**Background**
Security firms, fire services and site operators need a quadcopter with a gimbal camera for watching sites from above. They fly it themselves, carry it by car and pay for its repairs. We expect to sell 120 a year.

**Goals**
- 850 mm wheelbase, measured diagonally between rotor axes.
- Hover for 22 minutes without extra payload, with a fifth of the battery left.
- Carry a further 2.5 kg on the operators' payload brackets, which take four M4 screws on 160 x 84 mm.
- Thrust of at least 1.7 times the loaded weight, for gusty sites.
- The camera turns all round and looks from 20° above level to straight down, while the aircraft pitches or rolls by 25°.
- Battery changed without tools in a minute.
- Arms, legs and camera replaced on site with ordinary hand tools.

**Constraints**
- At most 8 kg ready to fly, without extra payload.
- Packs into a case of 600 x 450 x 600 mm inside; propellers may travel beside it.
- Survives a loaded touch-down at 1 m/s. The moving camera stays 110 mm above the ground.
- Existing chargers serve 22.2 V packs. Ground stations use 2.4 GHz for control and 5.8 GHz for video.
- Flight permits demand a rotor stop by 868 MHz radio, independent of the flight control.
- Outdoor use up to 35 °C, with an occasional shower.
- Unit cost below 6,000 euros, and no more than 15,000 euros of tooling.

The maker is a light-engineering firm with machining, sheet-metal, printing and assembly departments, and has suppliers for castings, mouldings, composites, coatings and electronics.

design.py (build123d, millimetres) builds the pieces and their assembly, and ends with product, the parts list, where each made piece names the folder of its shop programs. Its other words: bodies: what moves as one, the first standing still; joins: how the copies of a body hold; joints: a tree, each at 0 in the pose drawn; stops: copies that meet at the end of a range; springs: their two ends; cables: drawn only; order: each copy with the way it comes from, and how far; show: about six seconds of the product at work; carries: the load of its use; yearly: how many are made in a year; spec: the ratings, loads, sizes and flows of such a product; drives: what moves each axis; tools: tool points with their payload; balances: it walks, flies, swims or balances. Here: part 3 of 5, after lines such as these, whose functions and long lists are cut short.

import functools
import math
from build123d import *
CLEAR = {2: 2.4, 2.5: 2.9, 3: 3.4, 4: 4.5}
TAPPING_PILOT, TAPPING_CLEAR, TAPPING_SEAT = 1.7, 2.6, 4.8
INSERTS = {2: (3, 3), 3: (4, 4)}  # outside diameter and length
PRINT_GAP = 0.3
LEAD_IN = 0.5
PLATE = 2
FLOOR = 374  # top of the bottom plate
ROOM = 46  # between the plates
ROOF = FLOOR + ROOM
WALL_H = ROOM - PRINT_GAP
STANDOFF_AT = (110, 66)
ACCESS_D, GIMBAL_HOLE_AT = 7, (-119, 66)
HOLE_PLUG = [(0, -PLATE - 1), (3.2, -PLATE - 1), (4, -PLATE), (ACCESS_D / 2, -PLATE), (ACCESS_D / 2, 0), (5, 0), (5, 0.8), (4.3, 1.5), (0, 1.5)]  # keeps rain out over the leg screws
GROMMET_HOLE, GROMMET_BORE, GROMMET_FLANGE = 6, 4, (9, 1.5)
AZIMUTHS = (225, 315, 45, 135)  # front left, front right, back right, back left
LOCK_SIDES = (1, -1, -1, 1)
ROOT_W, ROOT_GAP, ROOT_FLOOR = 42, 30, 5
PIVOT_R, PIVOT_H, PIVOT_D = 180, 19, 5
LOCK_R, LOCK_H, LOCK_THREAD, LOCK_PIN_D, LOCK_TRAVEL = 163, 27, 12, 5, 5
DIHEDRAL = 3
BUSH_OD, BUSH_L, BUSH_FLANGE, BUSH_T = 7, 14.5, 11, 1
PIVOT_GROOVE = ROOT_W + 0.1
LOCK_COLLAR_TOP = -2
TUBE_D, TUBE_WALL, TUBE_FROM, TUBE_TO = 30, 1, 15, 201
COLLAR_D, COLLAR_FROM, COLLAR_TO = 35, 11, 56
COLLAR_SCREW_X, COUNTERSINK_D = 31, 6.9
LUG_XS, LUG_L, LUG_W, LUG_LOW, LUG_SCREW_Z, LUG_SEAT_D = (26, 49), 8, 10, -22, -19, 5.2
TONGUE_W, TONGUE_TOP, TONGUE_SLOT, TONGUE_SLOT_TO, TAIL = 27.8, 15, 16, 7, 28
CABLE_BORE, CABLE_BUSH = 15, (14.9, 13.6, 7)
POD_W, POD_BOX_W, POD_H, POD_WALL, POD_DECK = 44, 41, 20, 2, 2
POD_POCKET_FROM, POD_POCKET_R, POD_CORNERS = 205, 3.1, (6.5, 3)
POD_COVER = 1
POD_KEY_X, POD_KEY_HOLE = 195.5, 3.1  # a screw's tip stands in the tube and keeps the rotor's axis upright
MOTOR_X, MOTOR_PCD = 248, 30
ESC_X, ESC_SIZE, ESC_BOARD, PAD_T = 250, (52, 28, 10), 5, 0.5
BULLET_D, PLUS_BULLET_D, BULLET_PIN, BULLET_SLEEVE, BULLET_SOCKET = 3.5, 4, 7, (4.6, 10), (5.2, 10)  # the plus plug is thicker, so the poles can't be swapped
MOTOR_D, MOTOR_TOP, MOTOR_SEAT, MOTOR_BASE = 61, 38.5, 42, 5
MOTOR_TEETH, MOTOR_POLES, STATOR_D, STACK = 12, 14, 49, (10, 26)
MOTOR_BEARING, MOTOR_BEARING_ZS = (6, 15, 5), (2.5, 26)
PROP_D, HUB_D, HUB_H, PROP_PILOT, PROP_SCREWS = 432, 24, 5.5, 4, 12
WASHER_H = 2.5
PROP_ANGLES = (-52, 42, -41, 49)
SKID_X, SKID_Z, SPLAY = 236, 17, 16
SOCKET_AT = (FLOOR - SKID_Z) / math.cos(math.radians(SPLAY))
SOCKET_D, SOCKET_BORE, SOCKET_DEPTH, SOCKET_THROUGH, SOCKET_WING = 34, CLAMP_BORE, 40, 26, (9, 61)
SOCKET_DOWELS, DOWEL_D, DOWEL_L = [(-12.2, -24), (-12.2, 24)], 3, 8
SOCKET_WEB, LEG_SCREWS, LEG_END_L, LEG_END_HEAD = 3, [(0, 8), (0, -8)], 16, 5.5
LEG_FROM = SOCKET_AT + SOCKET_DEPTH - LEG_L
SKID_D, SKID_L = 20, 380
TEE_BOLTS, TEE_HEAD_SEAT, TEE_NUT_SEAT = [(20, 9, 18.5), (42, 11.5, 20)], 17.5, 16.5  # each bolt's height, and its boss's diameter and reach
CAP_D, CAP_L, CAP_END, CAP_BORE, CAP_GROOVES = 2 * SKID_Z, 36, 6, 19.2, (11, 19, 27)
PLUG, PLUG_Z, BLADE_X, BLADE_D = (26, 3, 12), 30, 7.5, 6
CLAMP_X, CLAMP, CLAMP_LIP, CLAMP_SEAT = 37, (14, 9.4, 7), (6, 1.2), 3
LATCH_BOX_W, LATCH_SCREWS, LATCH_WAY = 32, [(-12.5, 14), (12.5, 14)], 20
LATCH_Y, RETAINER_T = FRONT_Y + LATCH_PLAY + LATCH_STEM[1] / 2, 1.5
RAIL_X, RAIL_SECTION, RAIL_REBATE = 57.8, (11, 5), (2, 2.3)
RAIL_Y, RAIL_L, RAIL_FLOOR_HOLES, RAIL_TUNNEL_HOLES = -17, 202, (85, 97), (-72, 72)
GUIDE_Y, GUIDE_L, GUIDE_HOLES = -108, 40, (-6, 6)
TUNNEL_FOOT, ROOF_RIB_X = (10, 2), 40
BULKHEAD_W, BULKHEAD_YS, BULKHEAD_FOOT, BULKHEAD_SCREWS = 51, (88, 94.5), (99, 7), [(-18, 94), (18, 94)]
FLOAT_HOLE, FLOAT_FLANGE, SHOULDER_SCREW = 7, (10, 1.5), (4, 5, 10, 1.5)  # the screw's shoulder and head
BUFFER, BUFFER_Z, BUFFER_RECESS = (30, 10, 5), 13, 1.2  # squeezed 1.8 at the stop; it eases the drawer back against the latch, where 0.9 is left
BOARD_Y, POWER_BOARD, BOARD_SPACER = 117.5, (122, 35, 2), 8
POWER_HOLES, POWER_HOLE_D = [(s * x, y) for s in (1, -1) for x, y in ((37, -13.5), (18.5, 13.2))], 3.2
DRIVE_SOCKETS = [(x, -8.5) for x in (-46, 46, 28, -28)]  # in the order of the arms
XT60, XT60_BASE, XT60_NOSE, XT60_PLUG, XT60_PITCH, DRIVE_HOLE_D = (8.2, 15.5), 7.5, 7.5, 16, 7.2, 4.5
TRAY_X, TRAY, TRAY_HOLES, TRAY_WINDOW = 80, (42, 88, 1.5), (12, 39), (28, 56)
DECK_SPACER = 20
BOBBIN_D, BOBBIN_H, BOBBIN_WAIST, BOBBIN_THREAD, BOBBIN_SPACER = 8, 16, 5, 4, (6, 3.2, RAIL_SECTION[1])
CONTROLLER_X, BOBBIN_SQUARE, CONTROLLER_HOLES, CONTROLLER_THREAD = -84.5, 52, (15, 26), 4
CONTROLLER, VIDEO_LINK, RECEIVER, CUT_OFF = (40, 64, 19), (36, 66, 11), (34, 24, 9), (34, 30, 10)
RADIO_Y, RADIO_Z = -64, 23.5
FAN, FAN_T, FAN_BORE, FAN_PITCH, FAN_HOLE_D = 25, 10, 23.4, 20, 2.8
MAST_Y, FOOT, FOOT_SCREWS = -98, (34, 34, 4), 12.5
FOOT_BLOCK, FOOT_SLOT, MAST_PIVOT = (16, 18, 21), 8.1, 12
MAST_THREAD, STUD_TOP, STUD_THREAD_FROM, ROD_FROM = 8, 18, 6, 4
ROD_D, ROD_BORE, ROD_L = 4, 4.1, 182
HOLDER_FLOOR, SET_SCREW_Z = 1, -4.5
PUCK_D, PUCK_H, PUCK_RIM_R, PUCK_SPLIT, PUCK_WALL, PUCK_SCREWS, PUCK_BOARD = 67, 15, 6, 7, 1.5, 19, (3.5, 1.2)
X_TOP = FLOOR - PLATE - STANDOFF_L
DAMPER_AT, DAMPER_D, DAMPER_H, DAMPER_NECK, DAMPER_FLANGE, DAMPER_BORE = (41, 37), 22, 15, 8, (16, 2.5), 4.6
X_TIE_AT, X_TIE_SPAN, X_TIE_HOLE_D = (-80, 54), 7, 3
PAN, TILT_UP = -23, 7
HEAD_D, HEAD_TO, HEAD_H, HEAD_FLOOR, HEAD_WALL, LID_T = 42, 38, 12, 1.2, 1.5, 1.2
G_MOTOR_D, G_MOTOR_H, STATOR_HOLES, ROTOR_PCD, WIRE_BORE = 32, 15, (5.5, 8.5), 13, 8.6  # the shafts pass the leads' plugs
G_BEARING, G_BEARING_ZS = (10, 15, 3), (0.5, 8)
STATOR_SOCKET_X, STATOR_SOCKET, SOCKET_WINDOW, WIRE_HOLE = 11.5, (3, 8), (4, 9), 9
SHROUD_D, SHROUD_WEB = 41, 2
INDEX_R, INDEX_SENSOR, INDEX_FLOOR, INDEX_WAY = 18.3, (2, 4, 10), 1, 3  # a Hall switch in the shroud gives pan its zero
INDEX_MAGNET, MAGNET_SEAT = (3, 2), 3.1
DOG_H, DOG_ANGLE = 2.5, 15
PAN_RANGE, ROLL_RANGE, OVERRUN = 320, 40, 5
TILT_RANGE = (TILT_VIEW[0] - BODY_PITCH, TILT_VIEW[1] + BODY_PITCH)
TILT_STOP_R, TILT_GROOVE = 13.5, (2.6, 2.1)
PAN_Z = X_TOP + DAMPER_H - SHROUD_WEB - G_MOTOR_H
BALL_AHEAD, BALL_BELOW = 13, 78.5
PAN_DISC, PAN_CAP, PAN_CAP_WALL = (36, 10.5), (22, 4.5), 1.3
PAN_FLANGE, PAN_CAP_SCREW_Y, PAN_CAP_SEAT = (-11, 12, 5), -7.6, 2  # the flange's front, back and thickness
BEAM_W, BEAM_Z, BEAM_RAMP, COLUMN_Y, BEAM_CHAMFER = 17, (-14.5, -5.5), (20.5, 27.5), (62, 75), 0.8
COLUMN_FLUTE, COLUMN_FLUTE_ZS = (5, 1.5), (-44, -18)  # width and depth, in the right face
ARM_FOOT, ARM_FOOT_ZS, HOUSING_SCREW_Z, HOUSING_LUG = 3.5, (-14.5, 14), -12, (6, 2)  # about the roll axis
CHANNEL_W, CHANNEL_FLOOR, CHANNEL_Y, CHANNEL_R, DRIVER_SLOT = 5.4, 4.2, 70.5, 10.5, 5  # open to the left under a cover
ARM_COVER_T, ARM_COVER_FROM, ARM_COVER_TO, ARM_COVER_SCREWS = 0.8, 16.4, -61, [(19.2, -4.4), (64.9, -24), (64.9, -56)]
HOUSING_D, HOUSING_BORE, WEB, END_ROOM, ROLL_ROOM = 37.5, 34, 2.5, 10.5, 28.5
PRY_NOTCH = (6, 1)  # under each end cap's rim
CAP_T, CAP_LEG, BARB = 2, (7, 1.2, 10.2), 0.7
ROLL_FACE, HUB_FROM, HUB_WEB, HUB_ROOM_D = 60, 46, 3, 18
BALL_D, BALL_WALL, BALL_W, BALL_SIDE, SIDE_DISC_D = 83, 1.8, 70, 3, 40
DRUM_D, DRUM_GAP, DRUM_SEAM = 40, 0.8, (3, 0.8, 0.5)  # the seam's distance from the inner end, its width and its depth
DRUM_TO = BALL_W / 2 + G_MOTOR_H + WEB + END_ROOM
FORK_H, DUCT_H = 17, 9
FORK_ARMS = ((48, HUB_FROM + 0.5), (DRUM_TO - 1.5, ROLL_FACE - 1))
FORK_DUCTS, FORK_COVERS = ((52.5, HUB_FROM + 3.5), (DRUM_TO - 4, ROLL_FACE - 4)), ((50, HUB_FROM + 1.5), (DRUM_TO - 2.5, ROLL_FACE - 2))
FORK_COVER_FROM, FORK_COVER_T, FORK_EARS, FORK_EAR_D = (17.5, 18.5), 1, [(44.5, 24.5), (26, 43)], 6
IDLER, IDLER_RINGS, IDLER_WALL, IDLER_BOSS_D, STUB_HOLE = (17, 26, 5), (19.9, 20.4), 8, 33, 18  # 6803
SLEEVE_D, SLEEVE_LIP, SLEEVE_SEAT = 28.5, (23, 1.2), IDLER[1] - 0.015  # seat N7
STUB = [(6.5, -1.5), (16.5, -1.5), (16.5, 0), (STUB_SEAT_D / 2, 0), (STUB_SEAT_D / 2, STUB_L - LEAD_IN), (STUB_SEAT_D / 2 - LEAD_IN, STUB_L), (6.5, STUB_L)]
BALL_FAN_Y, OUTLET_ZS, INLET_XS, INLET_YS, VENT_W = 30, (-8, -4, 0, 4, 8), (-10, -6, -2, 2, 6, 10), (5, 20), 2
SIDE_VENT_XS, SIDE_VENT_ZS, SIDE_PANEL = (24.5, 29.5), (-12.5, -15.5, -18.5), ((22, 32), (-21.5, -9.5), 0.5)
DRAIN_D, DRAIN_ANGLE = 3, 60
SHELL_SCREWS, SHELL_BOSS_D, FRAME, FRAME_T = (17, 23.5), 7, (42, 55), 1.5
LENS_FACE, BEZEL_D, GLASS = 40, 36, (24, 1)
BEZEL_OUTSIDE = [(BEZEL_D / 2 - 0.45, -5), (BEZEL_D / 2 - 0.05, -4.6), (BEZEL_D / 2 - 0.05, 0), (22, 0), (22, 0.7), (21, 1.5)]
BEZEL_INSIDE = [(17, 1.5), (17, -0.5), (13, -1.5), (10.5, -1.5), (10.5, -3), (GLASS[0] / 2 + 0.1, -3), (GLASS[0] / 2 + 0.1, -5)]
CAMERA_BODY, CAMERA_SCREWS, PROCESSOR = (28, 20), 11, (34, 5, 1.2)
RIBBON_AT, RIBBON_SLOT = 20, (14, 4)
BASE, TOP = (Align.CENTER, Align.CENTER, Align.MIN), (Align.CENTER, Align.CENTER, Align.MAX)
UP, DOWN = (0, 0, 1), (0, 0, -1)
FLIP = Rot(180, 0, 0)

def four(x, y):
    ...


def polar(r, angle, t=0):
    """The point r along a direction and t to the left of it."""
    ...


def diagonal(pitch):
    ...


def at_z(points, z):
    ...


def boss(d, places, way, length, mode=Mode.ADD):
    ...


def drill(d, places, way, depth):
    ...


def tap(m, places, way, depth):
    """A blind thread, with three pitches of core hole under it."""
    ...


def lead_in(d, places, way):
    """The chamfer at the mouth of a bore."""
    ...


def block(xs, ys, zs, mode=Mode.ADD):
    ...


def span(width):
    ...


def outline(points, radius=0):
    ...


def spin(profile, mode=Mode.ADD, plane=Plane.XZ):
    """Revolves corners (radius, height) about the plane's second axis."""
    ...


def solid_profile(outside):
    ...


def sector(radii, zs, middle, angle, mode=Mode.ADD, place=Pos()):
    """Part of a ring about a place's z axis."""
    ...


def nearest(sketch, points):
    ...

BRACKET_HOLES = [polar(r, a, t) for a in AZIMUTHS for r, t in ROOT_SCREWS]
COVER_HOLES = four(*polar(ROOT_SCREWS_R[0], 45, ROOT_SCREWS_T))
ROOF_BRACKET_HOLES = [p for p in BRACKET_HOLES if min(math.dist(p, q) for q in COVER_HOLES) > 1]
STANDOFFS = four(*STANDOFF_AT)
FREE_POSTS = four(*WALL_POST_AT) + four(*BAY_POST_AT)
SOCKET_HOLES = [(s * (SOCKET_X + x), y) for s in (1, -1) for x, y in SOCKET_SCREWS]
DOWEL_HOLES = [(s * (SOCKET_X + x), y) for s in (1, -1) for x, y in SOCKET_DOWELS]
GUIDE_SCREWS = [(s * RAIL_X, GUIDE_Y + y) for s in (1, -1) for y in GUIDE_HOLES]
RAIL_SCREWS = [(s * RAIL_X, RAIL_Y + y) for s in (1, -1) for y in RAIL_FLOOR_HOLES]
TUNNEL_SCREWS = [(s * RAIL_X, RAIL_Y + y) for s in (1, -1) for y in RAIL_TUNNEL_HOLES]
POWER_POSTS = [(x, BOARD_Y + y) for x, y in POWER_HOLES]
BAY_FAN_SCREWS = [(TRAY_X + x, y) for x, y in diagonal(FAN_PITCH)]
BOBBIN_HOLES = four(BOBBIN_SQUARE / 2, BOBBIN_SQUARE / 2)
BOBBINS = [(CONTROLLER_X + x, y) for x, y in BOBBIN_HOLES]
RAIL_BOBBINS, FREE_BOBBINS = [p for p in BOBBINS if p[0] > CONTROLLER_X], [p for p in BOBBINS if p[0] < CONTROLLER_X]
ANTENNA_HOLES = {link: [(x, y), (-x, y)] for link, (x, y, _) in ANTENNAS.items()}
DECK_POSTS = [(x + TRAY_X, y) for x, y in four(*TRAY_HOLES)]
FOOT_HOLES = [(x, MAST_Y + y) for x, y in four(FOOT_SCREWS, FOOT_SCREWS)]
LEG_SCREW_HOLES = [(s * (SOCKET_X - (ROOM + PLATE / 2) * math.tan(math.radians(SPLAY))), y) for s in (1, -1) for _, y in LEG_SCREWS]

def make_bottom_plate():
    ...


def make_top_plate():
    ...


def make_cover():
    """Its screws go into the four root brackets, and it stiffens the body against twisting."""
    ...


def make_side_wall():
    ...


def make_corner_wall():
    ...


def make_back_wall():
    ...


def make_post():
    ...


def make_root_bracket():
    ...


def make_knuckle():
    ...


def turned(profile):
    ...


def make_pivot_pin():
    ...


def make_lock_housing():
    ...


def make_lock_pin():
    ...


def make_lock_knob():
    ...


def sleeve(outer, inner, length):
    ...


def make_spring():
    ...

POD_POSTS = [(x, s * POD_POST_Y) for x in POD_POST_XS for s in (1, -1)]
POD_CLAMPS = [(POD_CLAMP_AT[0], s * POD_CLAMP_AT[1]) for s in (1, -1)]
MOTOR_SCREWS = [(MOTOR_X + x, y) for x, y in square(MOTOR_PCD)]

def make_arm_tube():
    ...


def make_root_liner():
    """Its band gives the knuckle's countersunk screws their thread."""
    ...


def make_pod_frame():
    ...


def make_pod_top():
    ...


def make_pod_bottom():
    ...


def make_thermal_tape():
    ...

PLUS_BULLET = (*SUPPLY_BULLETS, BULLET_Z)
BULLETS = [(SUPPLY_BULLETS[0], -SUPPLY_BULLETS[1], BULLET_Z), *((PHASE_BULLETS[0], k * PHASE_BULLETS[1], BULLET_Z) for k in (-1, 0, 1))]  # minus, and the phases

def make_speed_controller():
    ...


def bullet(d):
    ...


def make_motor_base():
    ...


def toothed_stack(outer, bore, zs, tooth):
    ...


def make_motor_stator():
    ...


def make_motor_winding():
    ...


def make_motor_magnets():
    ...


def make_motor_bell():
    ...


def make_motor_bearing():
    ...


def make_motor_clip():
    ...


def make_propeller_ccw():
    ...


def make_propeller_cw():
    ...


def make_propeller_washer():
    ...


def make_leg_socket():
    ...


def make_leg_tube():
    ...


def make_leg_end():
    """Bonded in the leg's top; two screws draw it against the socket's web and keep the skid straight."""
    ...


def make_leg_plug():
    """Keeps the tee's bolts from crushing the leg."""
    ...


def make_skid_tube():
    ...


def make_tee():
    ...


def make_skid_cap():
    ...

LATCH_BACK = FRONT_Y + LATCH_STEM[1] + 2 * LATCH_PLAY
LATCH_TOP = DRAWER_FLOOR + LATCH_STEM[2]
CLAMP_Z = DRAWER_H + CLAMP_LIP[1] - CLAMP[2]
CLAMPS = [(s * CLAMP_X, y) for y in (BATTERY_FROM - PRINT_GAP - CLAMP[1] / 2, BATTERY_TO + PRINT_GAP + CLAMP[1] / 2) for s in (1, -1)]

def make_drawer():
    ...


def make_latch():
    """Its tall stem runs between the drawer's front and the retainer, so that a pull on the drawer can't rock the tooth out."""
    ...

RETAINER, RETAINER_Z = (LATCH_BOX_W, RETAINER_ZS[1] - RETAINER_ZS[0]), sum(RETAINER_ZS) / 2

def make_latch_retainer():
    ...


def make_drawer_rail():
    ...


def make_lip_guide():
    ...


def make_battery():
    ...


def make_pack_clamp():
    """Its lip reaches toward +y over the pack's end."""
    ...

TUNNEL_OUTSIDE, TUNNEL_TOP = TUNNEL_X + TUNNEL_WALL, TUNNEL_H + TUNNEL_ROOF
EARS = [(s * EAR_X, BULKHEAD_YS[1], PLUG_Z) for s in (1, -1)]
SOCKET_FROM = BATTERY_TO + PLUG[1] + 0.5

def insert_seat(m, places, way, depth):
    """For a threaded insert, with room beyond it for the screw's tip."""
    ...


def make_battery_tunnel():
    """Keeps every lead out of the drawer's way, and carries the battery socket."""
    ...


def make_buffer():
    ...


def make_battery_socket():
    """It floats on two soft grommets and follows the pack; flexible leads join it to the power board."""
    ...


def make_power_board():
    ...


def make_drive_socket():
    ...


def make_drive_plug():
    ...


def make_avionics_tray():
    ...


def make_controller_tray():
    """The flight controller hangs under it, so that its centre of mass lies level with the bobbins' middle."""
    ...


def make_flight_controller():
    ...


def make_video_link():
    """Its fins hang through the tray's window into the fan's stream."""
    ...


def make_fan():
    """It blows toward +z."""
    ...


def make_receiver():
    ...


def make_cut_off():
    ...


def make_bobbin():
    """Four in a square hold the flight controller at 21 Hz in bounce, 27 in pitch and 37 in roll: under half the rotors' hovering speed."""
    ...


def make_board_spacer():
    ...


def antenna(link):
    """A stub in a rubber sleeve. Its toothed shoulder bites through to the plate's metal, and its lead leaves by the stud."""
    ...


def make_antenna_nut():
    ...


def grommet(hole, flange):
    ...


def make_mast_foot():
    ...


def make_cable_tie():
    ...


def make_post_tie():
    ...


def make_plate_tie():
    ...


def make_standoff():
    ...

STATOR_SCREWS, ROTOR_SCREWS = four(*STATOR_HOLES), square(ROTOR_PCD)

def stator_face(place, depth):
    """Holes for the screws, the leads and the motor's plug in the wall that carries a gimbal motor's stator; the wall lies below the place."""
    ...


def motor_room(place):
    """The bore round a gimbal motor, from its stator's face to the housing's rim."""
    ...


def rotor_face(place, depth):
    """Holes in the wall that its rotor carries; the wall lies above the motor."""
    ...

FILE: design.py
def make_gimbal_winding():
    with BuildPart() as winding:
        add(toothed_stack(26, G_BEARING[1] + 2, (5, 10), 1.2))
        with Locations((0, 0, 7.5)):
            with PolarLocations(10.9, MOTOR_TEETH):
                Box(2, 3.8, 7)
    return winding.part


def make_gimbal_rotor():
    r, shaft = G_MOTOR_D / 2, G_BEARING[0] / 2 - 0.03
    with BuildPart() as rotor:
        spin([(WIRE_BORE / 2, 0.3), (shaft, 0.3), (shaft, 11.5), (r - 1, 11.5), (r - 1, 10), (13.3, 10), (13.3, 5), (r - 1, 5), (r - 1, 3.5), (r, 3.5),
              (r, G_MOTOR_H - 1.3), (r - 0.8, G_MOTOR_H - 0.5), (9, G_MOTOR_H - 0.5), (9, G_MOTOR_H), (WIRE_BORE / 2, G_MOTOR_H)])
        drill(2, at_z(ROTOR_SCREWS, G_MOTOR_H), DOWN, 3.5)
    return rotor.part


def make_gimbal_bearing():
    return sleeve(G_BEARING[1], G_BEARING[0], G_BEARING[2])


# Motors and end caps, seen from the ball's centre: z runs from stator to rotor, and out through a cap
ROLL_MOTOR = Pos(0, ROLL_FACE + G_MOTOR_H, 0) * Rot(90, 0, 0)
TILT_MOTOR = Pos(BALL_W / 2 + G_MOTOR_H, 0, 0) * Rot(0, -90, 0) * Rot(0, 0, 90)
ROLL_END = Pos(0, ROLL_FACE + G_MOTOR_H + ROLL_ROOM, 0) * Rot(-90, 0, 0) * Rot(0, 0, 90)
DRUM_ENDS = [Pos(s * DRUM_TO, 0, 0) * Rot(0, s * 90, 0) * Rot(0, 0, 90 - s * 90) for s in (1, -1)]
BALL_CENTRE = Pos(0, -BALL_AHEAD, -BALL_BELOW)  # seen from the pan rotor's face


BARB_ROOT = 2.2 - CAP_LEG[2]


def end_room(place, depth):
    """The wiring room behind an end cap, with the groove that its barbs catch in and, below, a notch to pry it off."""
    with Locations(place):
        Cylinder(HOUSING_BORE / 2, depth, align=TOP, mode=Mode.SUBTRACT)
        lead_in(HOUSING_BORE, [(0, 0, 0)], DOWN)
        Box(HOUSING_D, *PRY_NOTCH, align=(Align.MIN, Align.CENTER, Align.MAX), mode=Mode.SUBTRACT)
        with Locations((0, 0, BARB_ROOT - 0.1)):
            Cylinder(HOUSING_BORE / 2 + BARB + 0.1, 2.2, align=TOP, mode=Mode.SUBTRACT)


CHANNEL_Z = sum(BEAM_Z) / 2
ARM_LEFT = Plane.YZ.offset(-BEAM_W / 2)


def pan_arm_side():
    (low, high), (near, far), (front, back, flange) = BEAM_Z, COLUMN_Y, PAN_FLANGE
    toe, heel = (z - BALL_BELOW for z in ARM_FOOT_ZS)
    corners = [(front, 0), (front, -flange), (back, -flange), (back, low), (near, low), (near, toe), (near + ARM_FOOT, toe), (near + ARM_FOOT, heel), (far, heel),
               (far, high), (BEAM_RAMP[1], high), (BEAM_RAMP[0], 0)]
    with BuildSketch() as side:
        add(outline(corners))
        fillet(nearest(side, [corners[9]]), 14)
        fillet(nearest(side, [corners[4], corners[10]]), 6)
        fillet(nearest(side, [corners[2], corners[7]]), 3.1)
    return side.sketch


def pan_arm_channel():
    """The leads' way from the slip ring to the room behind the roll motor."""
    with BuildSketch() as channel:
        for s, mode in ((1, Mode.ADD), (-1, Mode.SUBTRACT)):
            with Locations((CHANNEL_Y + s * CHANNEL_W / 2, CHANNEL_Z + s * CHANNEL_W / 2)):
                RectangleRounded(200, 200, CHANNEL_R + s * CHANNEL_W / 2, align=(Align.MAX, Align.MAX), mode=mode)
        with Locations((0, ARM_FOOT_ZS[1] - BALL_BELOW - CHANNEL_W - 1)):
            Rectangle(100, 100, align=(Align.MIN, Align.MIN), mode=Mode.INTERSECT)
    return channel.sketch


def make_pan_arm():
    """Milled, so that the path from the pan motor to the camera is stiff and the roll motor's heat has a way out."""
    depth, roll = BEAM_W / 2 + CHANNEL_FLOOR, BALL_CENTRE * ROLL_MOTOR
    with BuildPart() as arm:
        extrude(Plane.YZ * pan_arm_side(), amount=BEAM_W / 2, both=True)
        chamfer([e for face in arm.faces().filter_by(Axis.X) for e in face.edges()], BEAM_CHAMFER)
        extrude(ARM_LEFT * pan_arm_channel(), amount=depth, dir=(1, 0, 0), mode=Mode.SUBTRACT)
        block((-BEAM_W, CHANNEL_FLOOR), span(DRIVER_SLOT), (-PAN_FLANGE[2], 0), Mode.SUBTRACT)
        drill(CLEAR[2], at_z(ROTOR_SCREWS, 0), DOWN, PAN_FLANGE[2])
        drill(2, [(0, PAN_CAP_SCREW_Y, 0)], DOWN, PAN_FLANGE[2])
        drill(MAGNET_SEAT, [(0, INDEX_R, 0)], DOWN, INDEX_MAGNET[1])
        with BuildSketch(Plane.YZ.offset(BEAM_W / 2)):
            with Locations((sum(COLUMN_Y) / 2, sum(COLUMN_FLUTE_ZS) / 2)):
                SlotOverall(COLUMN_FLUTE_ZS[1] - COLUMN_FLUTE_ZS[0], COLUMN_FLUTE[0], rotation=90)
        extrude(amount=-COLUMN_FLUTE[1], mode=Mode.SUBTRACT)
        with Locations(roll):
            drill(WIRE_HOLE, [(0, 0, 0)], DOWN, ARM_FOOT)
            drill(CLEAR[2], at_z(STATOR_SCREWS, 0), DOWN, ARM_FOOT)
            drill(2, [(0, HOUSING_SCREW_Z, 0)], DOWN, ARM_FOOT)
        tap(2, [(-BEAM_W / 2, y, z) for y, z in ARM_COVER_SCREWS], (1, 0, 0), 4)
    return arm.part

def make_arm_cover():
    with BuildPart() as cover:
        with BuildSketch():
            add(Face(pan_arm_side().wire().offset_2d(-BEAM_CHAMFER)))
            with Locations((ARM_COVER_FROM, ARM_COVER_TO)):
                Rectangle(100, 100, align=(Align.MIN, Align.MIN), mode=Mode.INTERSECT)
            with Locations(*ARM_COVER_SCREWS):
                Circle(2.2 / 2, mode=Mode.SUBTRACT)
        extrude(amount=ARM_COVER_T)
    return cover.part


def make_roll_housing():
    """Slides up over the pan arm's foot, and hides the roll motor and its leads."""
    foot, (lug_w, lug_t) = ROLL_FACE + G_MOTOR_H + ARM_FOOT, HOUSING_LUG
    with BuildPart() as housing:
        with Locations(ROLL_END):
            Cylinder(HOUSING_D / 2, ROLL_ROOM + G_MOTOR_H - DRUM_GAP, align=TOP)
        motor_room(ROLL_MOTOR)
        end_room(ROLL_END, ROLL_ROOM)
        sector((G_MOTOR_D / 2, HOUSING_D / 2 + 1), (G_MOTOR_H - DOG_H - PRINT_GAP, G_MOTOR_H), 90, 2 * (ROLL_RANGE + OVERRUN) + DOG_ANGLE, Mode.SUBTRACT,
               ROLL_MOTOR)  # roll's stop
        block(span(BEAM_W + 2 * PRINT_GAP), [BALL_AHEAD + y + v for y, v in zip(COLUMN_Y, span(2 * PRINT_GAP))], (0, HOUSING_D), Mode.SUBTRACT)
        block(span(lug_w), (foot, foot + lug_t), (-HOUSING_BORE / 2 - 0.5, HOUSING_SCREW_Z + 2.6))
        drill(CLEAR[2], [(0, foot, HOUSING_SCREW_Z)], (0, 1, 0), lug_t)
    return housing.part


def make_pan_cap():
    """A cup over the pan arm's flange, its screws and the slip ring's leads."""
    (disc_d, disc_h), (d, h), wall, (_, back, flange) = PAN_DISC, PAN_CAP, PAN_CAP_WALL, PAN_FLANGE
    r, floor = disc_d / 2, -disc_h - h
    section = lambda t: [(r - t, 0), (r - t, t / 4 - 5), (r - 1.5 - t, t / 2 - 8), (r - 4 - t / 2, t - disc_h), (d / 2 - t, t - disc_h), (d / 2 - t, floor + t)]
    with BuildPart() as cap:
        spin(solid_profile(section(0)))
        fillet(cap.edges().sort_by(Axis.Z)[0], 1)
        spin(solid_profile(section(wall)), Mode.SUBTRACT)
        block(span(BEAM_W + 2 * PRINT_GAP), (back - PRINT_GAP, disc_d), (floor, 0), Mode.SUBTRACT)
        block(span(CHANNEL_W + 1), (0, back), (floor + wall, 0), Mode.SUBTRACT)
        boss(6.2, [(0, PAN_CAP_SCREW_Y, -flange)], DOWN, -floor - flange - 1)
        drill(CLEAR[2], [(0, PAN_CAP_SCREW_Y, 0)], DOWN, -floor)
        drill(4.3, [(0, PAN_CAP_SCREW_Y, -flange - PAN_CAP_SEAT)], DOWN, -floor)
    return cap.part


def fork_band(inner, outer):
    """The plan of the fork's two arms between two lines, each given as (x at the drum, y at the hub)."""
    with BuildSketch() as band:
        for (x, y), mode in ((outer, Mode.ADD), (inner, Mode.SUBTRACT)):
            with Locations((0, y - 60)):
                RectangleRounded(2 * x, 120, y - 8, mode=mode)
        with Locations((0, 8)):
            Rectangle(200, 100, align=(Align.CENTER, Align.MAX), mode=Mode.SUBTRACT)
    return band.sketch


def under_the_ducts(band, inset=0):
    """The part of a band that lies between the hub and the right drum."""
    with BuildSketch() as plan:
        add(fork_band(*band))
        with Locations([tuple(v + inset for v in FORK_COVER_FROM)]):
            Rectangle(100, 100, align=(Align.MIN, Align.MIN), mode=Mode.INTERSECT)
    return plan.sketch


FORK_SCREWS = [(s * x, y) for s in (1, -1) for x, y in FORK_EARS]
STUB_ANGLES = [sum(TILT_RANGE) / 2 + 120 * k for k in range(3)]
STUB_SCREWS = [polar(TILT_STOP_R, a) for a in STUB_ANGLES]  # the first is longer, and runs in the ball's groove
STUB_SEAT = Plane.YZ.offset(-BALL_W / 2 - DRUM_GAP - IDLER_WALL).location


def make_fork():
    inside, r, (seam_at, seam_w, seam_depth) = BALL_W / 2 + DRUM_GAP, DRUM_D / 2, DRUM_SEAM
    seam = [(r - cut, inside + seam_at + x) for cut, x in ((0, 0), (seam_depth, 0), (seam_depth, seam_w), (0, seam_w))]
    drum = solid_profile([(r, inside), *seam, (r, DRUM_TO - 1), (r - 1, DRUM_TO)])
    with BuildPart() as fork:
        extrude(fork_band(*FORK_ARMS), amount=FORK_H / 2, both=True)
        for z, radius in ((FORK_H / 2, 3), (-FORK_H / 2, 1)):
            fillet([e for e in fork.edges() if abs(e.center().Z - z) < 0.1 and e.center().Y > 9], radius)
        boss(FORK_EAR_D, at_z(FORK_SCREWS, -FORK_H / 2), UP, FORK_H / 2)
        drill(TAPPING_PILOT, at_z(FORK_SCREWS, -FORK_H / 2), UP, 7)
        for s in (1, -1):
            spin([(radius, s * x) for radius, x in drum], plane=Plane.ZX)
        boss(HOUSING_D, [(0, HUB_FROM, 0)], (0, 1, 0), ROLL_FACE - HUB_FROM)
        drill(HUB_ROOM_D, [(0, ROLL_FACE - HUB_WEB, 0)], (0, -1, 0), ROLL_FACE - HUB_FROM)
        sector((HOUSING_BORE / 2 - 0.2, HOUSING_D / 2 - 0.2), (G_MOTOR_H - DOG_H, G_MOTOR_H + 1), 90, DOG_ANGLE, place=ROLL_MOTOR)
        rotor_face(ROLL_MOTOR, HUB_WEB)
        motor_room(TILT_MOTOR)
        stator_face(TILT_MOTOR, WEB)
        for end in DRUM_ENDS:
            end_room(end, END_ROOM)
        with Locations(STUB_SEAT):
            drill(HOUSING_BORE, [(0, 0, 0)], DOWN, DRUM_TO)
            drill(STUB_HOLE, [(0, 0, 0)], UP, IDLER_WALL)
            insert_seat(2, at_z(STUB_SCREWS, 0), UP, IDLER_WALL)
        extrude(fork_band(*FORK_DUCTS), amount=DUCT_H / 2, both=True, mode=Mode.SUBTRACT)
        opening = extrude(under_the_ducts(FORK_DUCTS, 1.6), amount=FORK_H, dir=DOWN, mode=Mode.SUBTRACT)  # the leads are laid in from below
        mirror(opening, Plane.YZ, mode=Mode.SUBTRACT)
    return fork.part


def make_fork_cover():
    with BuildPart() as cover:
        with BuildSketch():
            add(under_the_ducts(FORK_COVERS))
            with Locations(*FORK_EARS):
                Circle(FORK_EAR_D / 2)
                Circle(TAPPING_CLEAR / 2, mode=Mode.SUBTRACT)
        extrude(amount=FORK_COVER_T)
    return cover.part


def make_end_cap():
    (width, thick, length), r = CAP_LEG, HOUSING_BORE / 2 - 0.15
    with BuildPart() as cap:
        spin([(r - thick, 0), (r, 0), (r, BARB_ROOT), (r + BARB, BARB_ROOT - BARB), (r + BARB, 1.2 - length), (r - 0.1, -length), (r - thick, -length)])
        block(span(HOUSING_D), span(width), (-length, 0), Mode.INTERSECT)
        spin([(0, 0), (HOUSING_D / 2, 0), (HOUSING_D / 2, 0.6), (HOUSING_D / 2 - 2, CAP_T), (13, CAP_T), (13, CAP_T - 0.5), (12, CAP_T - 0.5), (12, CAP_T), (0, CAP_T)])
        with BuildSketch(Plane.XY.offset(CAP_T - 0.9)):  # finger nail recess
            SlotOverall(18, 7)
        extrude(amount=1, mode=Mode.SUBTRACT)
    return cap.part


SHELL_HOLES = four(*SHELL_SCREWS)
IDLER_SEAT = Plane.YZ.offset(BALL_SIDE - BALL_W / 2 + SLEEVE_LIP[1]).location


def ball(wall=0, side=0):
    with BuildPart() as whole:
        Sphere(BALL_D / 2 - wall, rotation=(0, 90, 0))
        Box(BALL_W - 2 * side, 2 * BALL_D, 2 * BALL_D, mode=Mode.INTERSECT)
    return whole.part


def shell_bosses(y, length):
    with BuildPart() as bosses:
        with BuildSketch(Plane.XZ.offset(-y)):
            for x, z in SHELL_HOLES:
                SlotCenterPoint((1.3 * x, 1.3 * z), (x, z), SHELL_BOSS_D)
        extrude(amount=-length)
        add(ball(BALL_WALL / 2, BALL_SIDE / 2), mode=Mode.INTERSECT)
    return bosses.part


def make_rear_shell():
    left, sweep = -BALL_W / 2, TILT_RANGE[1] - TILT_RANGE[0] + 2 * (OVERRUN + math.degrees(1 / TILT_STOP_R))
    with BuildPart() as shell:
        with BuildSketch(Plane.XZ.offset(-BALL_FAN_Y)):  # the fan's duct
            RectangleRounded(FAN + 1, FAN + 1, 2.5)
            Circle(FAN_BORE / 2, mode=Mode.SUBTRACT)
        extrude(amount=-BALL_D)
        add(ball(BALL_WALL / 2), mode=Mode.INTERSECT)
        add(shell_bosses(FRAME_T, BALL_D))
        add(ball() - ball(BALL_WALL, BALL_SIDE))
        split(bisect_by=Plane.XZ, keep=Keep.BOTTOM)
        for s in (1, -1):
            boss(SIDE_DISC_D, [(s * BALL_W / 2, 0, 0)], (-s, 0, 0), BALL_SIDE)
        drill(TAPPING_CLEAR, [(x, 0, z) for x, z in SHELL_HOLES], (0, 1, 0), BALL_D)
        drill(TAPPING_SEAT, [(x, FRAME_T + 2, z) for x, z in SHELL_HOLES], (0, 1, 0), BALL_D)
        drill(TAPPING_PILOT, [(x, BALL_FAN_Y, z) for x, z in diagonal(FAN_PITCH)], (0, 1, 0), 6.8)
        rotor_face(TILT_MOTOR, BALL_SIDE)
        with Locations(IDLER_SEAT):
            boss(IDLER_BOSS_D, [(0, 0, -SLEEVE_LIP[1])], UP, SLEEVE_LIP[1] + IDLER[2] + LEAD_IN)
            drill(SLEEVE_D + 2 * PRINT_GAP, [(0, 0, -SLEEVE_LIP[1])], UP, 2 * IDLER[2])
            lead_in(SLEEVE_D + 2 * PRINT_GAP, [(0, 0, IDLER[2] + LEAD_IN)], DOWN)
        drill(STUB_HOLE + 1, [(left, 0, 0)], (1, 0, 0), BALL_SIDE)
        sector([TILT_STOP_R + v for v in span(TILT_GROOVE[0])], (0, TILT_GROOVE[1]), 0, sweep, Mode.SUBTRACT, Plane.YZ.offset(left).location)  # tilt's stop, for an M2 screw
        for z in OUTLET_ZS:
            block(span(2 * math.sqrt((FAN_BORE / 2 - 0.3) ** 2 - (abs(z) + VENT_W / 2) ** 2)), (BALL_FAN_Y, BALL_D), [z + v for v in span(VENT_W)], Mode.SUBTRACT)
        for x in INLET_XS:  # underneath, out of the rain
            block([x + v for v in span(VENT_W)], INLET_YS, (-BALL_D, -BALL_D / 4), Mode.SUBTRACT)
    return shell.part


def side_panel(s):
    """The shallow field round the vents in the ball's cheek."""
    xs, zs, depth = SIDE_PANEL
    with BuildPart() as panel:
        block([s * x for x in xs], (-BALL_D, -8), zs)
        fillet(panel.edges().filter_by(Axis.Y), 2)
        Sphere(BALL_D / 2 - depth, rotation=(0, 90, 0), mode=Mode.SUBTRACT)
    return panel.part


def make_front_shell():
    with BuildPart() as shell:
        add(ball())
        spin([(0, -28), (26, -28), (24.5, -LENS_FACE + 1.5), (23, -LENS_FACE), (0, -LENS_FACE)], plane=Plane.XY)
        add(ball(BALL_WALL, BALL_SIDE), mode=Mode.SUBTRACT)
        add(shell_bosses(0, -BALL_D))
        split(bisect_by=Plane.XZ, keep=Keep.TOP)
        for s in (1, -1):
            drill(SIDE_DISC_D + 2 * PRINT_GAP, [(s * BALL_W / 2, 0, 0)], (-s, 0, 0), BALL_SIDE + 0.5)
            add(side_panel(s), mode=Mode.SUBTRACT)
            for z in SIDE_VENT_ZS:  # air inlets
                block([s * x for x in SIDE_VENT_XS], (-BALL_D, -8), (z - 0.7, z + 0.7), Mode.SUBTRACT)
        drill(DRAIN_D, [(0, 0, 0)], (0, *polar(1, 180 + DRAIN_ANGLE)), BALL_D)
        drill(BEZEL_D, [(0, 0, 0)], (0, -1, 0), BALL_D)
        lead_in(BEZEL_D, [(0, -LENS_FACE, 0)], (0, 1, 0))
        drill(TAPPING_PILOT, [(x, 0, z) for x, z in SHELL_HOLES], (0, -1, 0), 8)
    return shell.part


def make_idler_stub():
    """It floats on the fork until its screws are tightened, and so lines up with the bearing in the ball."""
    with BuildPart() as stub:
        spin(STUB)
        drill(CLEAR[2.5], at_z(STUB_SCREWS, 0), DOWN, -STUB[0][1])
    return stub.part


IDLER_SLEEVE = [(SLEEVE_LIP[0] / 2, -SLEEVE_LIP[1]), (SLEEVE_D / 2, -SLEEVE_LIP[1]), (SLEEVE_D / 2, IDLER[2] + LEAD_IN), (SLEEVE_SEAT / 2 + LEAD_IN, IDLER[2] + LEAD_IN),
                (SLEEVE_SEAT / 2, IDLER[2]), (SLEEVE_SEAT / 2, 0), (SLEEVE_LIP[0] / 2, 0)]


def make_idler_sleeve():
    """Bonded in the ball on a mandrel through the tilt motor's shaft, so that its bearing runs true."""
    return turned(IDLER_SLEEVE)


def make_bezel():
    return turned(BEZEL_OUTSIDE + BEZEL_INSIDE)


def make_lens_window():
    with BuildPart() as glass:
        Cylinder(GLASS[0] / 2, GLASS[1], align=TOP)
    return glass.part


CAMERA_HOLES = four(CAMERA_SCREWS, CAMERA_SCREWS)


def make_camera_frame():
    with BuildPart() as frame:
        with BuildSketch():
            RectangleRounded(*FRAME, 4)
            with Locations(*SHELL_HOLES):
                Circle(TAPPING_CLEAR / 2, mode=Mode.SUBTRACT)
            with Locations(*CAMERA_HOLES):
                Circle(CLEAR[2] / 2, mode=Mode.SUBTRACT)
            with Locations((0, RIBBON_AT), (0, -RIBBON_AT)):
                SlotOverall(*RIBBON_SLOT, mode=Mode.SUBTRACT)
        extrude(amount=FRAME_T)
    return frame.part


def make_camera_module():
    side, length = CAMERA_BODY
    with BuildPart() as camera:
        Box(side, side, length, align=BASE)
        chamfer(camera.edges().filter_by(Axis.Z), 1)
        spin([(0, length), (12.5, length), (12.5, 30), (11, 30), (11, 35), (8.5, 35), (7.5, 33.5), (4, 34.4), (0, 34.7)])
        drill(2, at_z(CAMERA_HOLES, 0), UP, 6)
    return camera.part


def make_camera_processor():
    side, rise, thick = PROCESSOR
    with BuildPart() as board:
        boss(4.5, at_z(CAMERA_HOLES, 0), UP, rise)
        block(span(side), span(side), (rise, rise + thick))
        block(span(14), span(14), (rise, rise + thick + 1.3))
        block((-16.5, -12.5), span(12), (rise, rise + thick + 3))  # harness socket
        drill(CLEAR[2], at_z(CAMERA_HOLES, 0), UP, 2 * rise)
    return board.part


def make_heat_sink():
    with BuildPart() as sink:
        Box(15, 15, 10, align=BASE)
        with Locations((0, 0, 2)):
            with GridLocations(3.5, 1, 4, 1):
                Box(2.4, 15, 8, align=BASE, mode=Mode.SUBTRACT)
    return sink.part


# ---------------------------------------------------------------- standard parts

def screw(d, length, head, key, depth):
    with BuildPart() as part:
        spin([(0, -length), (0.38 * d, -length), (d / 2, 0.12 * d - length), *head, (0, head[-1][1])])
        with BuildSketch(Plane.XY.offset(head[-1][1])):
            RegularPolygon(key / 2, 6, major_radius=False)
        extrude(amount=-depth, mode=Mode.SUBTRACT)
    return part.part


@functools.cache
def make_button_screw(d, length):
    r, h, key = {2.5: (2.35, 1.4, 1.5), 3: (2.85, 1.65, 2), 4: (3.8, 2.2, 2.5)}[d]
    return screw(d, length, [(d / 2, 0), (r, 0), (r, 0.15 * h), (0.91 * r, 0.4 * h), (0.45 * r, h)], key, 0.6 * h)


@functools.cache
def make_cap_screw(d, length):
    r, key = {2: (1.9, 1.5), 2.5: (2.25, 2), 3: (2.75, 2.5)}[d]
    return screw(d, length, [(d / 2, 0), (r, 0), (r, 0.9 * d), (0.91 * r, d)], key, 0.55 * d)


def make_countersunk_screw(length):
    return screw(3, length, [(1.5, -1.86), (3.36, 0)], 2, 1.1)


def make_set_screw():
    return screw(3, 5, [(1.5, 0)], 1.5, 1.2)


@functools.cache
def make_tapping_screw(length, d=2.2):
    r, rim, top, h = {2.2: (2.1, 1.06, 1.4, 1.83), 3.5: (3.3, 1.68, 2.25, 2.9)}[d]
    with BuildPart() as part:
        spin([(0, -length), (0.1 * d, -length), (d / 2, 0.8 * d - length), (d / 2, 0), (r, 0), (r, rim), (top, h), (0, h)])
        for xs, ys in ((span(d), span(0.23 * d)), (span(0.23 * d), span(d))):
            block(xs, ys, (0.46 * h, 2 * h), Mode.SUBTRACT)
    return part.part


def make_shoulder_screw():
    d, length, head, h = SHOULDER_SCREW
    return screw(3, 4, [(1.5, 0), (d / 2, 0), (d / 2, length), (head / 2, length), (head / 2, length + h)], 2, 2)


def nut(d, flats, height, collar=0):
    with BuildPart() as part:
        with BuildSketch():
            RegularPolygon(flats / 2, 6, major_radius=False)
        extrude(amount=height)
        Cylinder(flats / 2 - 0.2, height + collar, align=BASE)
        drill(d, [(0, 0, 0)], UP, height + collar)
    return part.part


def dowel(d, length):
    with BuildPart() as pin:
        Cylinder(d / 2, length, align=BASE)
        chamfer(pin.edges().filter_by(GeomType.CIRCLE), 0.3)
    return pin.part


def make_stud():
    return turned([(0, 0), (1.5, 0), (1.5, -15.64), (1.14, -16), (0, -16)])


def make_insert(m):
    d, length = INSERTS[m]
    return turned([(m / 2, 0), (d / 2, 0), (d / 2, -length), (m / 2, -length)])


def make_e_clip():
    with BuildPart() as clip:
        add(sleeve(9, 4, 0.7))
        block((0, 5), span(3.3), (0, 1), Mode.SUBTRACT)
    return clip.part


def make_pivot_bush():
    return turned([(PIVOT_D / 2, BUSH_T), (BUSH_FLANGE / 2, BUSH_T), (BUSH_FLANGE / 2, 0), (BUSH_OD / 2, 0), (BUSH_OD / 2, BUSH_T - BUSH_L + 0.5),
                   (BUSH_OD / 2 - 0.3, BUSH_T - BUSH_L), (PIVOT_D / 2, BUSH_T - BUSH_L)])


# ---------------------------------------------------------------- places

ON_FLOOR, UNDER_FLOOR = Pos(0, 0, FLOOR), Pos(0, 0, FLOOR - PLATE)
ROOTS = [Rot(0, 0, a) * ON_FLOOR for a in AZIMUTHS]
ARMS = [root * Pos(PIVOT_R, 0, PIVOT_H) * Rot(0, -DIHEDRAL, 0) for root in ROOTS]
PIVOTS = [root * Pos(PIVOT_R, s * ROOT_W / 2, PIVOT_H) * Rot(-s * 90, 0, 0) for root, s in zip(ROOTS, LOCK_SIDES)]
LOCKS = [root * Pos(LOCK_R, s * ROOT_W / 2, LOCK_H) * Rot(-s * 90, 0, 0) for root, s in zip(ROOTS, LOCK_SIDES)]
MOTORS = [arm * Pos(MOTOR_X, 0, POD_H / 2 + POD_COVER) for arm in ARMS]
BELLS = [motor * Rot(0, 0, angle - a) for motor, angle, a in zip(MOTORS, PROP_ANGLES, AZIMUTHS)]
LEGS = [Rot(0, 0, a) * Pos(SKID_X, 0, SKID_Z) * Rot(0, -SPLAY, 0) for a in (0, 180)]
MAST_FOOT, REARWARDS = Pos(0, MAST_Y, ROOF + 2 * PLATE), Rot(0, 0, 90)
MAST = MAST_FOOT * Pos(0, 0, MAST_PIVOT)
PUCK = MAST * Pos(0, 0, ROD_FROM + ROD_L + HOLDER_FLOOR)
PUCK_RIM = (PUCK_D / 2 - PUCK_RIM_R, ROD_FROM + ROD_L + HOLDER_FLOOR + PUCK_RIM_R)  # the centre of its rounding, seen from the pivot
MAST_FOLD = round(math.degrees(math.acos((PUCK_RIM_R - MAST_PIVOT) / math.hypot(*PUCK_RIM)) - math.atan2(*PUCK_RIM)), 2)  # until the puck lies on the cover
DAMPER_PLATE = Pos(0, 0, X_TOP + DAMPER_H)
HEAD = DAMPER_PLATE * Pos(0, 0, PLATE)
PAN_MOTOR = DAMPER_PLATE * Pos(0, 0, -SHROUD_WEB) * FLIP
PAN_ARM = Pos(0, 0, PAN_Z) * Rot(0, 0, PAN)
FORK = PAN_ARM * BALL_CENTRE
BALL = FORK * Rot(-TILT_UP, 0, 0)
AHEAD, BEHIND = BALL * Rot(90, 0, 0), BALL * Rot(-90, 0, 0)
STATORS = [PAN_MOTOR, FORK * ROLL_MOTOR, FORK * TILT_MOTOR]
GIMBAL_ROTORS = [PAN_ARM * Pos(0, 0, G_MOTOR_H) * FLIP, FORK * ROLL_MOTOR, BALL * TILT_MOTOR]
STATOR_GRIPS, ROTOR_GRIPS = (SHROUD_WEB + PLATE + HEAD_FLOOR, ARM_FOOT, WEB), (PAN_FLANGE[2], HUB_WEB, BALL_SIDE)
POWER = Pos(0, BOARD_Y, FLOOR + BOARD_SPACER)
LEFT_TRAY, RIGHT_TRAY = Pos(CONTROLLER_X, 0, FLOOR + BOBBIN_SPACER[2] + BOBBIN_H), Pos(TRAY_X, 0, FLOOR + DECK_SPACER)
UNDER_LEFT_TRAY, ON_RIGHT_TRAY = LEFT_TRAY * Pos(0, 0, -CONTROLLER[2]), RIGHT_TRAY * Pos(0, 0, TRAY[2])
LEFT_RADIO, RIGHT_RADIO = (Plane(origin=(s * TUNNEL_OUTSIDE, RADIO_Y, FLOOR + RADIO_Z), x_dir=(0, s, 0), z_dir=(s, 0, 0)).location for s in (-1, 1))
EAR_SEATS = [ON_FLOOR * Pos(*ear) * Rot(-90, 0, 0) for ear in EARS]
ESCS = [arm * Pos(ESC_X, 0, PAD_T - POD_H / 2) for arm in ARMS]
ALONG_X = Rot(0, 90, 0)
LEG_TOPS = [leg * Pos(0, 0, SOCKET_AT + SOCKET_DEPTH) for leg in LEGS]
POST_TIE = Pos(-STANDOFF_AT[0], STANDOFF_AT[1], FLOOR + ROOM / 2) * Rot(0, 0, -90)


def pattern(place, points, z, part, turn=Rot()):
    return [place * Pos(x, y, z) * turn * part for x, y in points]


def each(places, part):
    return [place * part for place in places]


if __name__ == "__main__":
    m3x8, m25x6 = make_button_screw(3, 8), make_button_screw(2.5, 6)
    props = make_propeller_ccw(), make_propeller_cw()
    post, spring, cap, standoff, bush = make_post(), make_spring(), make_skid_cap(), make_standoff(), make_pivot_bush()
    motor_bearing, gimbal_bearing, lock_nut, corner = make_motor_bearing(), make_gimbal_bearing(), nut(3, 5.5, 2.4, 1.6), make_corner_wall()
    countersunk, clamp, tie, cable_bush = make_countersunk_screw(8), make_pack_clamp(), make_cable_tie(), sleeve(*CABLE_BUSH)
    fan, fork_cover, plug, m3_insert = make_fan(), make_fork_cover(), bullet(BULLET_D), make_insert(3)
    skids = [Pos(s * SKID_X, 0, SKID_Z) for s in (1, -1)]
    assembly = Compound(children=[
        UNDER_FLOOR * make_bottom_plate(),  # Bottom plate-1
        Pos(0, 0, ROOF) * make_top_plate(),  # Top plate-1
        Pos(0, 0, ROOF + PLATE) * make_cover(),  # Cover-1
        *each([ON_FLOOR, ON_FLOOR * Rot(0, 0, 180)], make_side_wall()),  # Side wall
        *each([ON_FLOOR, Pos(0, 0, FLOOR + WALL_H) * Rot(0, 180, 0)], corner),  # Corner wall
        ON_FLOOR * make_back_wall(),  # Back wall-1
        *pattern(ON_FLOOR, FREE_POSTS + STANDOFFS, 0, post),  # Post
        *pattern(UNDER_FLOOR, BRACKET_HOLES + FREE_POSTS + SOCKET_HOLES, 0, m3x8, FLIP),  # Floor screw
        *pattern(Pos(0, 0, ROOF), ROOF_BRACKET_HOLES + FREE_POSTS + STANDOFFS, PLATE, m3x8),  # Roof screw
        *pattern(Pos(0, 0, ROOF), COVER_HOLES, 2 * PLATE, make_button_screw(3, 10)),  # Cover screw
        *pattern(Pos(0, 0, ROOF), LEG_SCREW_HOLES, PLATE, turned(HOLE_PLUG)),  # Hole plug
        *each(ROOTS, make_root_bracket()),  # Root bracket
        *each(PIVOTS, make_pivot_pin()),  # Pivot pin
        *each([p * Pos(0, 0, -PIVOT_GROOVE - 0.75) * Rot(0, 0, 180) for p in PIVOTS], make_e_clip()),  # Pivot clip
        *each(LOCKS, make_lock_housing()),  # Lock housing
        *each(LOCKS, make_lock_pin()),  # Lock pin
        *each(LOCKS, make_lock_knob()),  # Lock knob
        *each([p * Pos(0, 0, LOCK_COLLAR_TOP) for p in LOCKS], spring),  # Lock spring
        *each(ARMS, make_knuckle()),  # Knuckle
        *[a * Pos(0, s * TONGUE_W / 2, 0) * Rot(-s * 90, 0, 0) * bush for a in ARMS for s in (1, -1)],  # Pivot bush
        *[a * Pos(x, LUG_W / 2, LUG_SCREW_Z) * Rot(-90, 0, 0) * make_cap_screw(2.5, 10) for a in ARMS for x in LUG_XS],  # Collar clamp screw
        *[a * Pos(COLLAR_SCREW_X, s * (COLLAR_D / 2 - 0.09), 0) * Rot(-s * 90, 0, 0) * countersunk for a in ARMS for s in (1, -1)],  # Tube screw
        *[a * Pos(x, 0, 0) * ALONG_X * cable_bush for a in ARMS for x in (TONGUE_SLOT_TO, POD_POCKET_FROM - CABLE_BUSH[2])],  # Cable bush
        *each([a * Pos(TUBE_FROM, 0, 0) * ALONG_X for a in ARMS], make_arm_tube()),  # Arm tube
        *each([a * Pos(TUBE_FROM, 0, 0) * ALONG_X for a in ARMS], make_root_liner()),  # Root liner
        *each(ARMS, make_pod_frame()),  # Pod frame
        *[s for a in ARMS for s in pattern(a, POD_CLAMPS, POD_H / 2, make_cap_screw(3, 16))],  # Pod clamp screw
        *each([a * Pos(POD_KEY_X, POD_W / 2 - 0.09, 0) * Rot(-90, 0, 0) for a in ARMS], make_countersunk_screw(10)),  # Pod key screw
        *each([a * Pos(0, 0, POD_H / 2) for a in ARMS], make_pod_top()),  # Pod top
        *each([a * Pos(0, 0, -POD_H / 2 - POD_COVER) for a in ARMS], make_pod_bottom()),  # Pod bottom
        *[s for a in ARMS for s in pattern(a, POD_POSTS, POD_H / 2 + POD_COVER, m25x6)],  # Pod top screw
        *[s for a in ARMS for s in pattern(a, POD_POSTS, -POD_H / 2 - POD_COVER, m25x6, FLIP)],  # Pod bottom screw
        *each([a * Pos(ESC_X, 0, -POD_H / 2) for a in ARMS], make_thermal_tape()),  # Thermal tape
        *each(ESCS, make_speed_controller()),  # Speed controller
        *[esc * Pos(*at) * ALONG_X * plug for esc in ESCS for at in BULLETS],  # Bullet plug
        *each([esc * Pos(*PLUS_BULLET) * ALONG_X for esc in ESCS], bullet(PLUS_BULLET_D)),  # Plus bullet plug
        *each(MOTORS, make_motor_base()),  # Motor base
        *each(MOTORS, make_motor_stator()),  # Motor stator
        *each(MOTORS, make_motor_winding()),  # Motor winding
        *[m * Pos(0, 0, z) * motor_bearing for m in MOTORS for z in MOTOR_BEARING_ZS],  # Motor bearing
        *each(BELLS, make_motor_bell()),  # Motor bell
        *each(BELLS, make_motor_magnets()),  # Motor magnets
        *each([b * Pos(0, 0, 1.7) for b in BELLS], make_motor_clip()),  # Motor clip
        *[s for a in ARMS for s in pattern(a, MOTOR_SCREWS, POD_H / 2 - POD_DECK, make_button_screw(4, 8), FLIP)],  # Motor screw
        *each([b * Pos(0, 0, MOTOR_SEAT) for b in BELLS[::2]], props[0]),  # Propeller CCW
        *each([b * Pos(0, 0, MOTOR_SEAT) for b in BELLS[1::2]], props[1]),  # Propeller CW
        *each([b * Pos(0, 0, MOTOR_SEAT + HUB_H) for b in BELLS], make_propeller_washer()),  # Propeller washer
        *[b * Pos(s * PROP_SCREWS / 2, 0, MOTOR_SEAT + HUB_H + WASHER_H) * make_cap_screw(3, 12) for b in BELLS for s in (1, -1)],  # Propeller screw
        *each([leg * Pos(0, 0, SOCKET_AT) for leg in LEGS], make_leg_socket()),  # Leg socket
        *pattern(Pos(0, 0, ROOF), DOWEL_HOLES, PLATE - DOWEL_L, dowel(DOWEL_D, DOWEL_L)),  # Socket dowel
        *each([leg * Pos(0, 0, LEG_FROM) for leg in LEGS], make_leg_tube()),  # Leg tube
        *each([top * FLIP for top in LEG_TOPS], make_leg_end()),  # Leg end
        *[s for top in LEG_TOPS for s in pattern(top, LEG_SCREWS, SOCKET_WEB, m3x8)],  # Leg screw
        *each([leg * Pos(0, 0, LEG_FROM) for leg in LEGS], make_leg_plug()),  # Leg plug
        *each([leg * Pos(0, SKID_L / 2, 0) * Rot(90, 0, 0) for leg in LEGS], make_skid_tube()),  # Skid tube
        *each(LEGS, make_tee()),  # Tee
        *[leg * Pos(TEE_HEAD_SEAT, 0, z) * ALONG_X * make_cap_screw(3, 40) for leg in LEGS for z, *_ in TEE_BOLTS],  # Tee bolt
        *[leg * Pos(-TEE_NUT_SEAT, 0, z) * Rot(0, -90, 0) * lock_nut for leg in LEGS for z, *_ in TEE_BOLTS],  # Tee nut

        *each([s * Pos(0, -SKID_L / 2 - CAP_END, 0) * Rot(-90, 0, 0) for s in skids], cap),  # Front skid cap
        *each([s * Pos(0, SKID_L / 2 + CAP_END, 0) * Rot(90, 0, 0) for s in skids], cap),  # Rear skid cap
        ON_FLOOR * make_drawer(),  # Drawer-1
        ON_FLOOR * make_latch(),  # Latch-1
        ON_FLOOR * Pos(0, LATCH_Y, LATCH_TOP) * spring,  # Latch spring-1
        ON_FLOOR * Pos(0, LATCH_BACK + RETAINER_T, RETAINER_Z) * Rot(90, 0, 0) * make_latch_retainer(),  # Latch retainer-1
        *[ON_FLOOR * Pos(x, LATCH_BACK + RETAINER_T, z) * Rot(-90, 0, 0) * make_tapping_screw(6.5) for x, z in LATCH_SCREWS],  # Retainer screw
        ON_FLOOR * make_battery(),  # Battery-1
        *[ON_FLOOR * Pos(x, y, CLAMP_Z) * Rot(0, 0, 0 if y < 0 else 180) * clamp for x, y in CLAMPS],  # Pack clamp
        *pattern(ON_FLOOR, CLAMPS, CLAMP_Z + CLAMP_SEAT, make_tapping_screw(9.5)),  # Pack clamp screw
        *each([Pos(s * RAIL_X, RAIL_Y, FLOOR) * Rot(0, 0, 90 - s * 90) for s in (1, -1)], make_drawer_rail()),  # Drawer rail
        *each([Pos(s * RAIL_X, GUIDE_Y, FLOOR - PLATE) * Rot(0, 0, 90 - s * 90) * FLIP for s in (1, -1)], make_lip_guide()),  # Lip guide
        *pattern(UNDER_FLOOR, GUIDE_SCREWS, -RAIL_SECTION[1], make_button_screw(3, 12), FLIP),  # Guide screw
        *pattern(UNDER_FLOOR, RAIL_SCREWS, 0, make_button_screw(3, 6), FLIP),  # Rail screw
        ON_FLOOR * make_battery_tunnel(),  # Battery tunnel-1
        *pattern(ON_FLOOR, TUNNEL_SCREWS, RAIL_SECTION[1] + TUNNEL_FOOT[1], make_button_screw(3, 6)),  # Tunnel screw
        *pattern(ON_FLOOR, BULKHEAD_SCREWS, 0, m3_insert, FLIP),  # Bulkhead insert
        *pattern(UNDER_FLOOR, BULKHEAD_SCREWS, 0, make_button_screw(3, 6), FLIP),  # Bulkhead screw
        ON_FLOOR * Pos(0, BULKHEAD_YS[0] + BUFFER_RECESS, BUFFER_Z) * Rot(90, 0, 0) * make_buffer(),  # Drawer buffer-1
        ON_FLOOR * Pos(0, SOCKET_FROM, PLUG_Z) * make_battery_socket(),  # Battery socket-1
        *each(EAR_SEATS, m3_insert),  # Socket insert
        *each([ear * Pos(0, 0, FLOAT_FLANGE[1] + PLATE / 2) for ear in EAR_SEATS], grommet(FLOAT_HOLE, FLOAT_FLANGE)),  # Socket grommet
        *each(EAR_SEATS, make_shoulder_screw()),  # Shoulder screw
        POWER * make_power_board(),  # Power board-1
        *pattern(POWER, DRIVE_SOCKETS, POWER_BOARD[2], make_drive_socket()),  # Drive socket
        *pattern(POWER, DRIVE_SOCKETS, POWER_BOARD[2] + XT60_BASE, make_drive_plug()),  # Drive plug
        *pattern(ON_FLOOR, POWER_POSTS, 0, make_board_spacer()),  # Board spacer
        *pattern(UNDER_FLOOR, POWER_POSTS, 0, make_button_screw(3, 5), FLIP),  # Spacer screw
        *pattern(POWER, POWER_HOLES, POWER_BOARD[2], make_button_screw(3, 5)),  # Board screw
        *pattern(ON_FLOOR, BOBBINS, BOBBIN_SPACER[2], make_bobbin()),  # Bobbin
        *pattern(ON_FLOOR, FREE_BOBBINS, 0, sleeve(*BOBBIN_SPACER)),  # Bobbin spacer
        *pattern(UNDER_FLOOR, BOBBINS, 0, make_button_screw(3, 10), FLIP),  # Bobbin screw
        *pattern(ON_FLOOR, DECK_POSTS, 0, sleeve(6, 3, DECK_SPACER)),  # Deck spacer
        *pattern(UNDER_FLOOR, DECK_POSTS, 0, make_button_screw(3, 5), FLIP),  # Bay screw
        LEFT_TRAY * make_controller_tray(),  # Controller tray-1
        RIGHT_TRAY * make_avionics_tray(),  # Avionics tray-1
        *[s for p, holes in ((LEFT_TRAY, BOBBIN_HOLES), (RIGHT_TRAY, four(*TRAY_HOLES))) for s in pattern(p, holes, TRAY[2], make_button_screw(3, 5))],  # Tray screw
        UNDER_LEFT_TRAY * make_flight_controller(),  # Flight controller-1
        *pattern(LEFT_TRAY, four(*CONTROLLER_HOLES), TRAY[2], make_button_screw(3, 5)),  # Controller screw
        ON_RIGHT_TRAY * make_video_link(),  # Video link-1
        Pos(TRAY_X, 0, FLOOR) * fan,  # Bay fan-1
        *pattern(UNDER_FLOOR, BAY_FAN_SCREWS, 0, make_tapping_screw(9.5, 3.5), FLIP),  # Bay fan screw
        LEFT_RADIO * make_receiver(),  # Receiver-1
        RIGHT_RADIO * make_cut_off(),  # Cut-off-1
        *pattern(UNDER_FLOOR, ANTENNA_HOLES["Stop"], 0, antenna("Stop")),  # Stop antenna
        *pattern(UNDER_FLOOR, ANTENNA_HOLES["Control"], 0, antenna("Control")),  # Control antenna
        *pattern(UNDER_FLOOR, ANTENNA_HOLES["Video"], 0, antenna("Video")),  # Video antenna
        *pattern(ON_FLOOR, [p for pair in ANTENNA_HOLES.values() for p in pair], 0, make_antenna_nut()),  # Antenna nut
        Pos(*GIMBAL_HOLE_AT, FLOOR - PLATE / 2) * grommet(GROMMET_HOLE, GROMMET_FLANGE),  # Grommet-1
        POST_TIE * make_post_tie(),  # Post tie-1
        Pos(*X_TIE_AT, X_TOP) * make_plate_tie(),  # Plate tie-1
        MAST_FOOT * REARWARDS * make_mast_foot(),  # Mast foot-1
        *pattern(Pos(0, 0, ROOF + 2 * PLATE), FOOT_HOLES, FOOT[2], make_cap_screw(2.5, 10)),  # Foot screw
        *pattern(Pos(0, 0, ROOF + PLATE), FOOT_HOLES, 0, nut(2.5, 5, 2, 0.75), FLIP),  # Foot nut
        MAST * REARWARDS * Pos(0, FOOT_BLOCK[1] / 2, 0) * Rot(90, 0, 0) * dowel(DOWEL_D, FOOT_BLOCK[1]),  # Mast pin-1
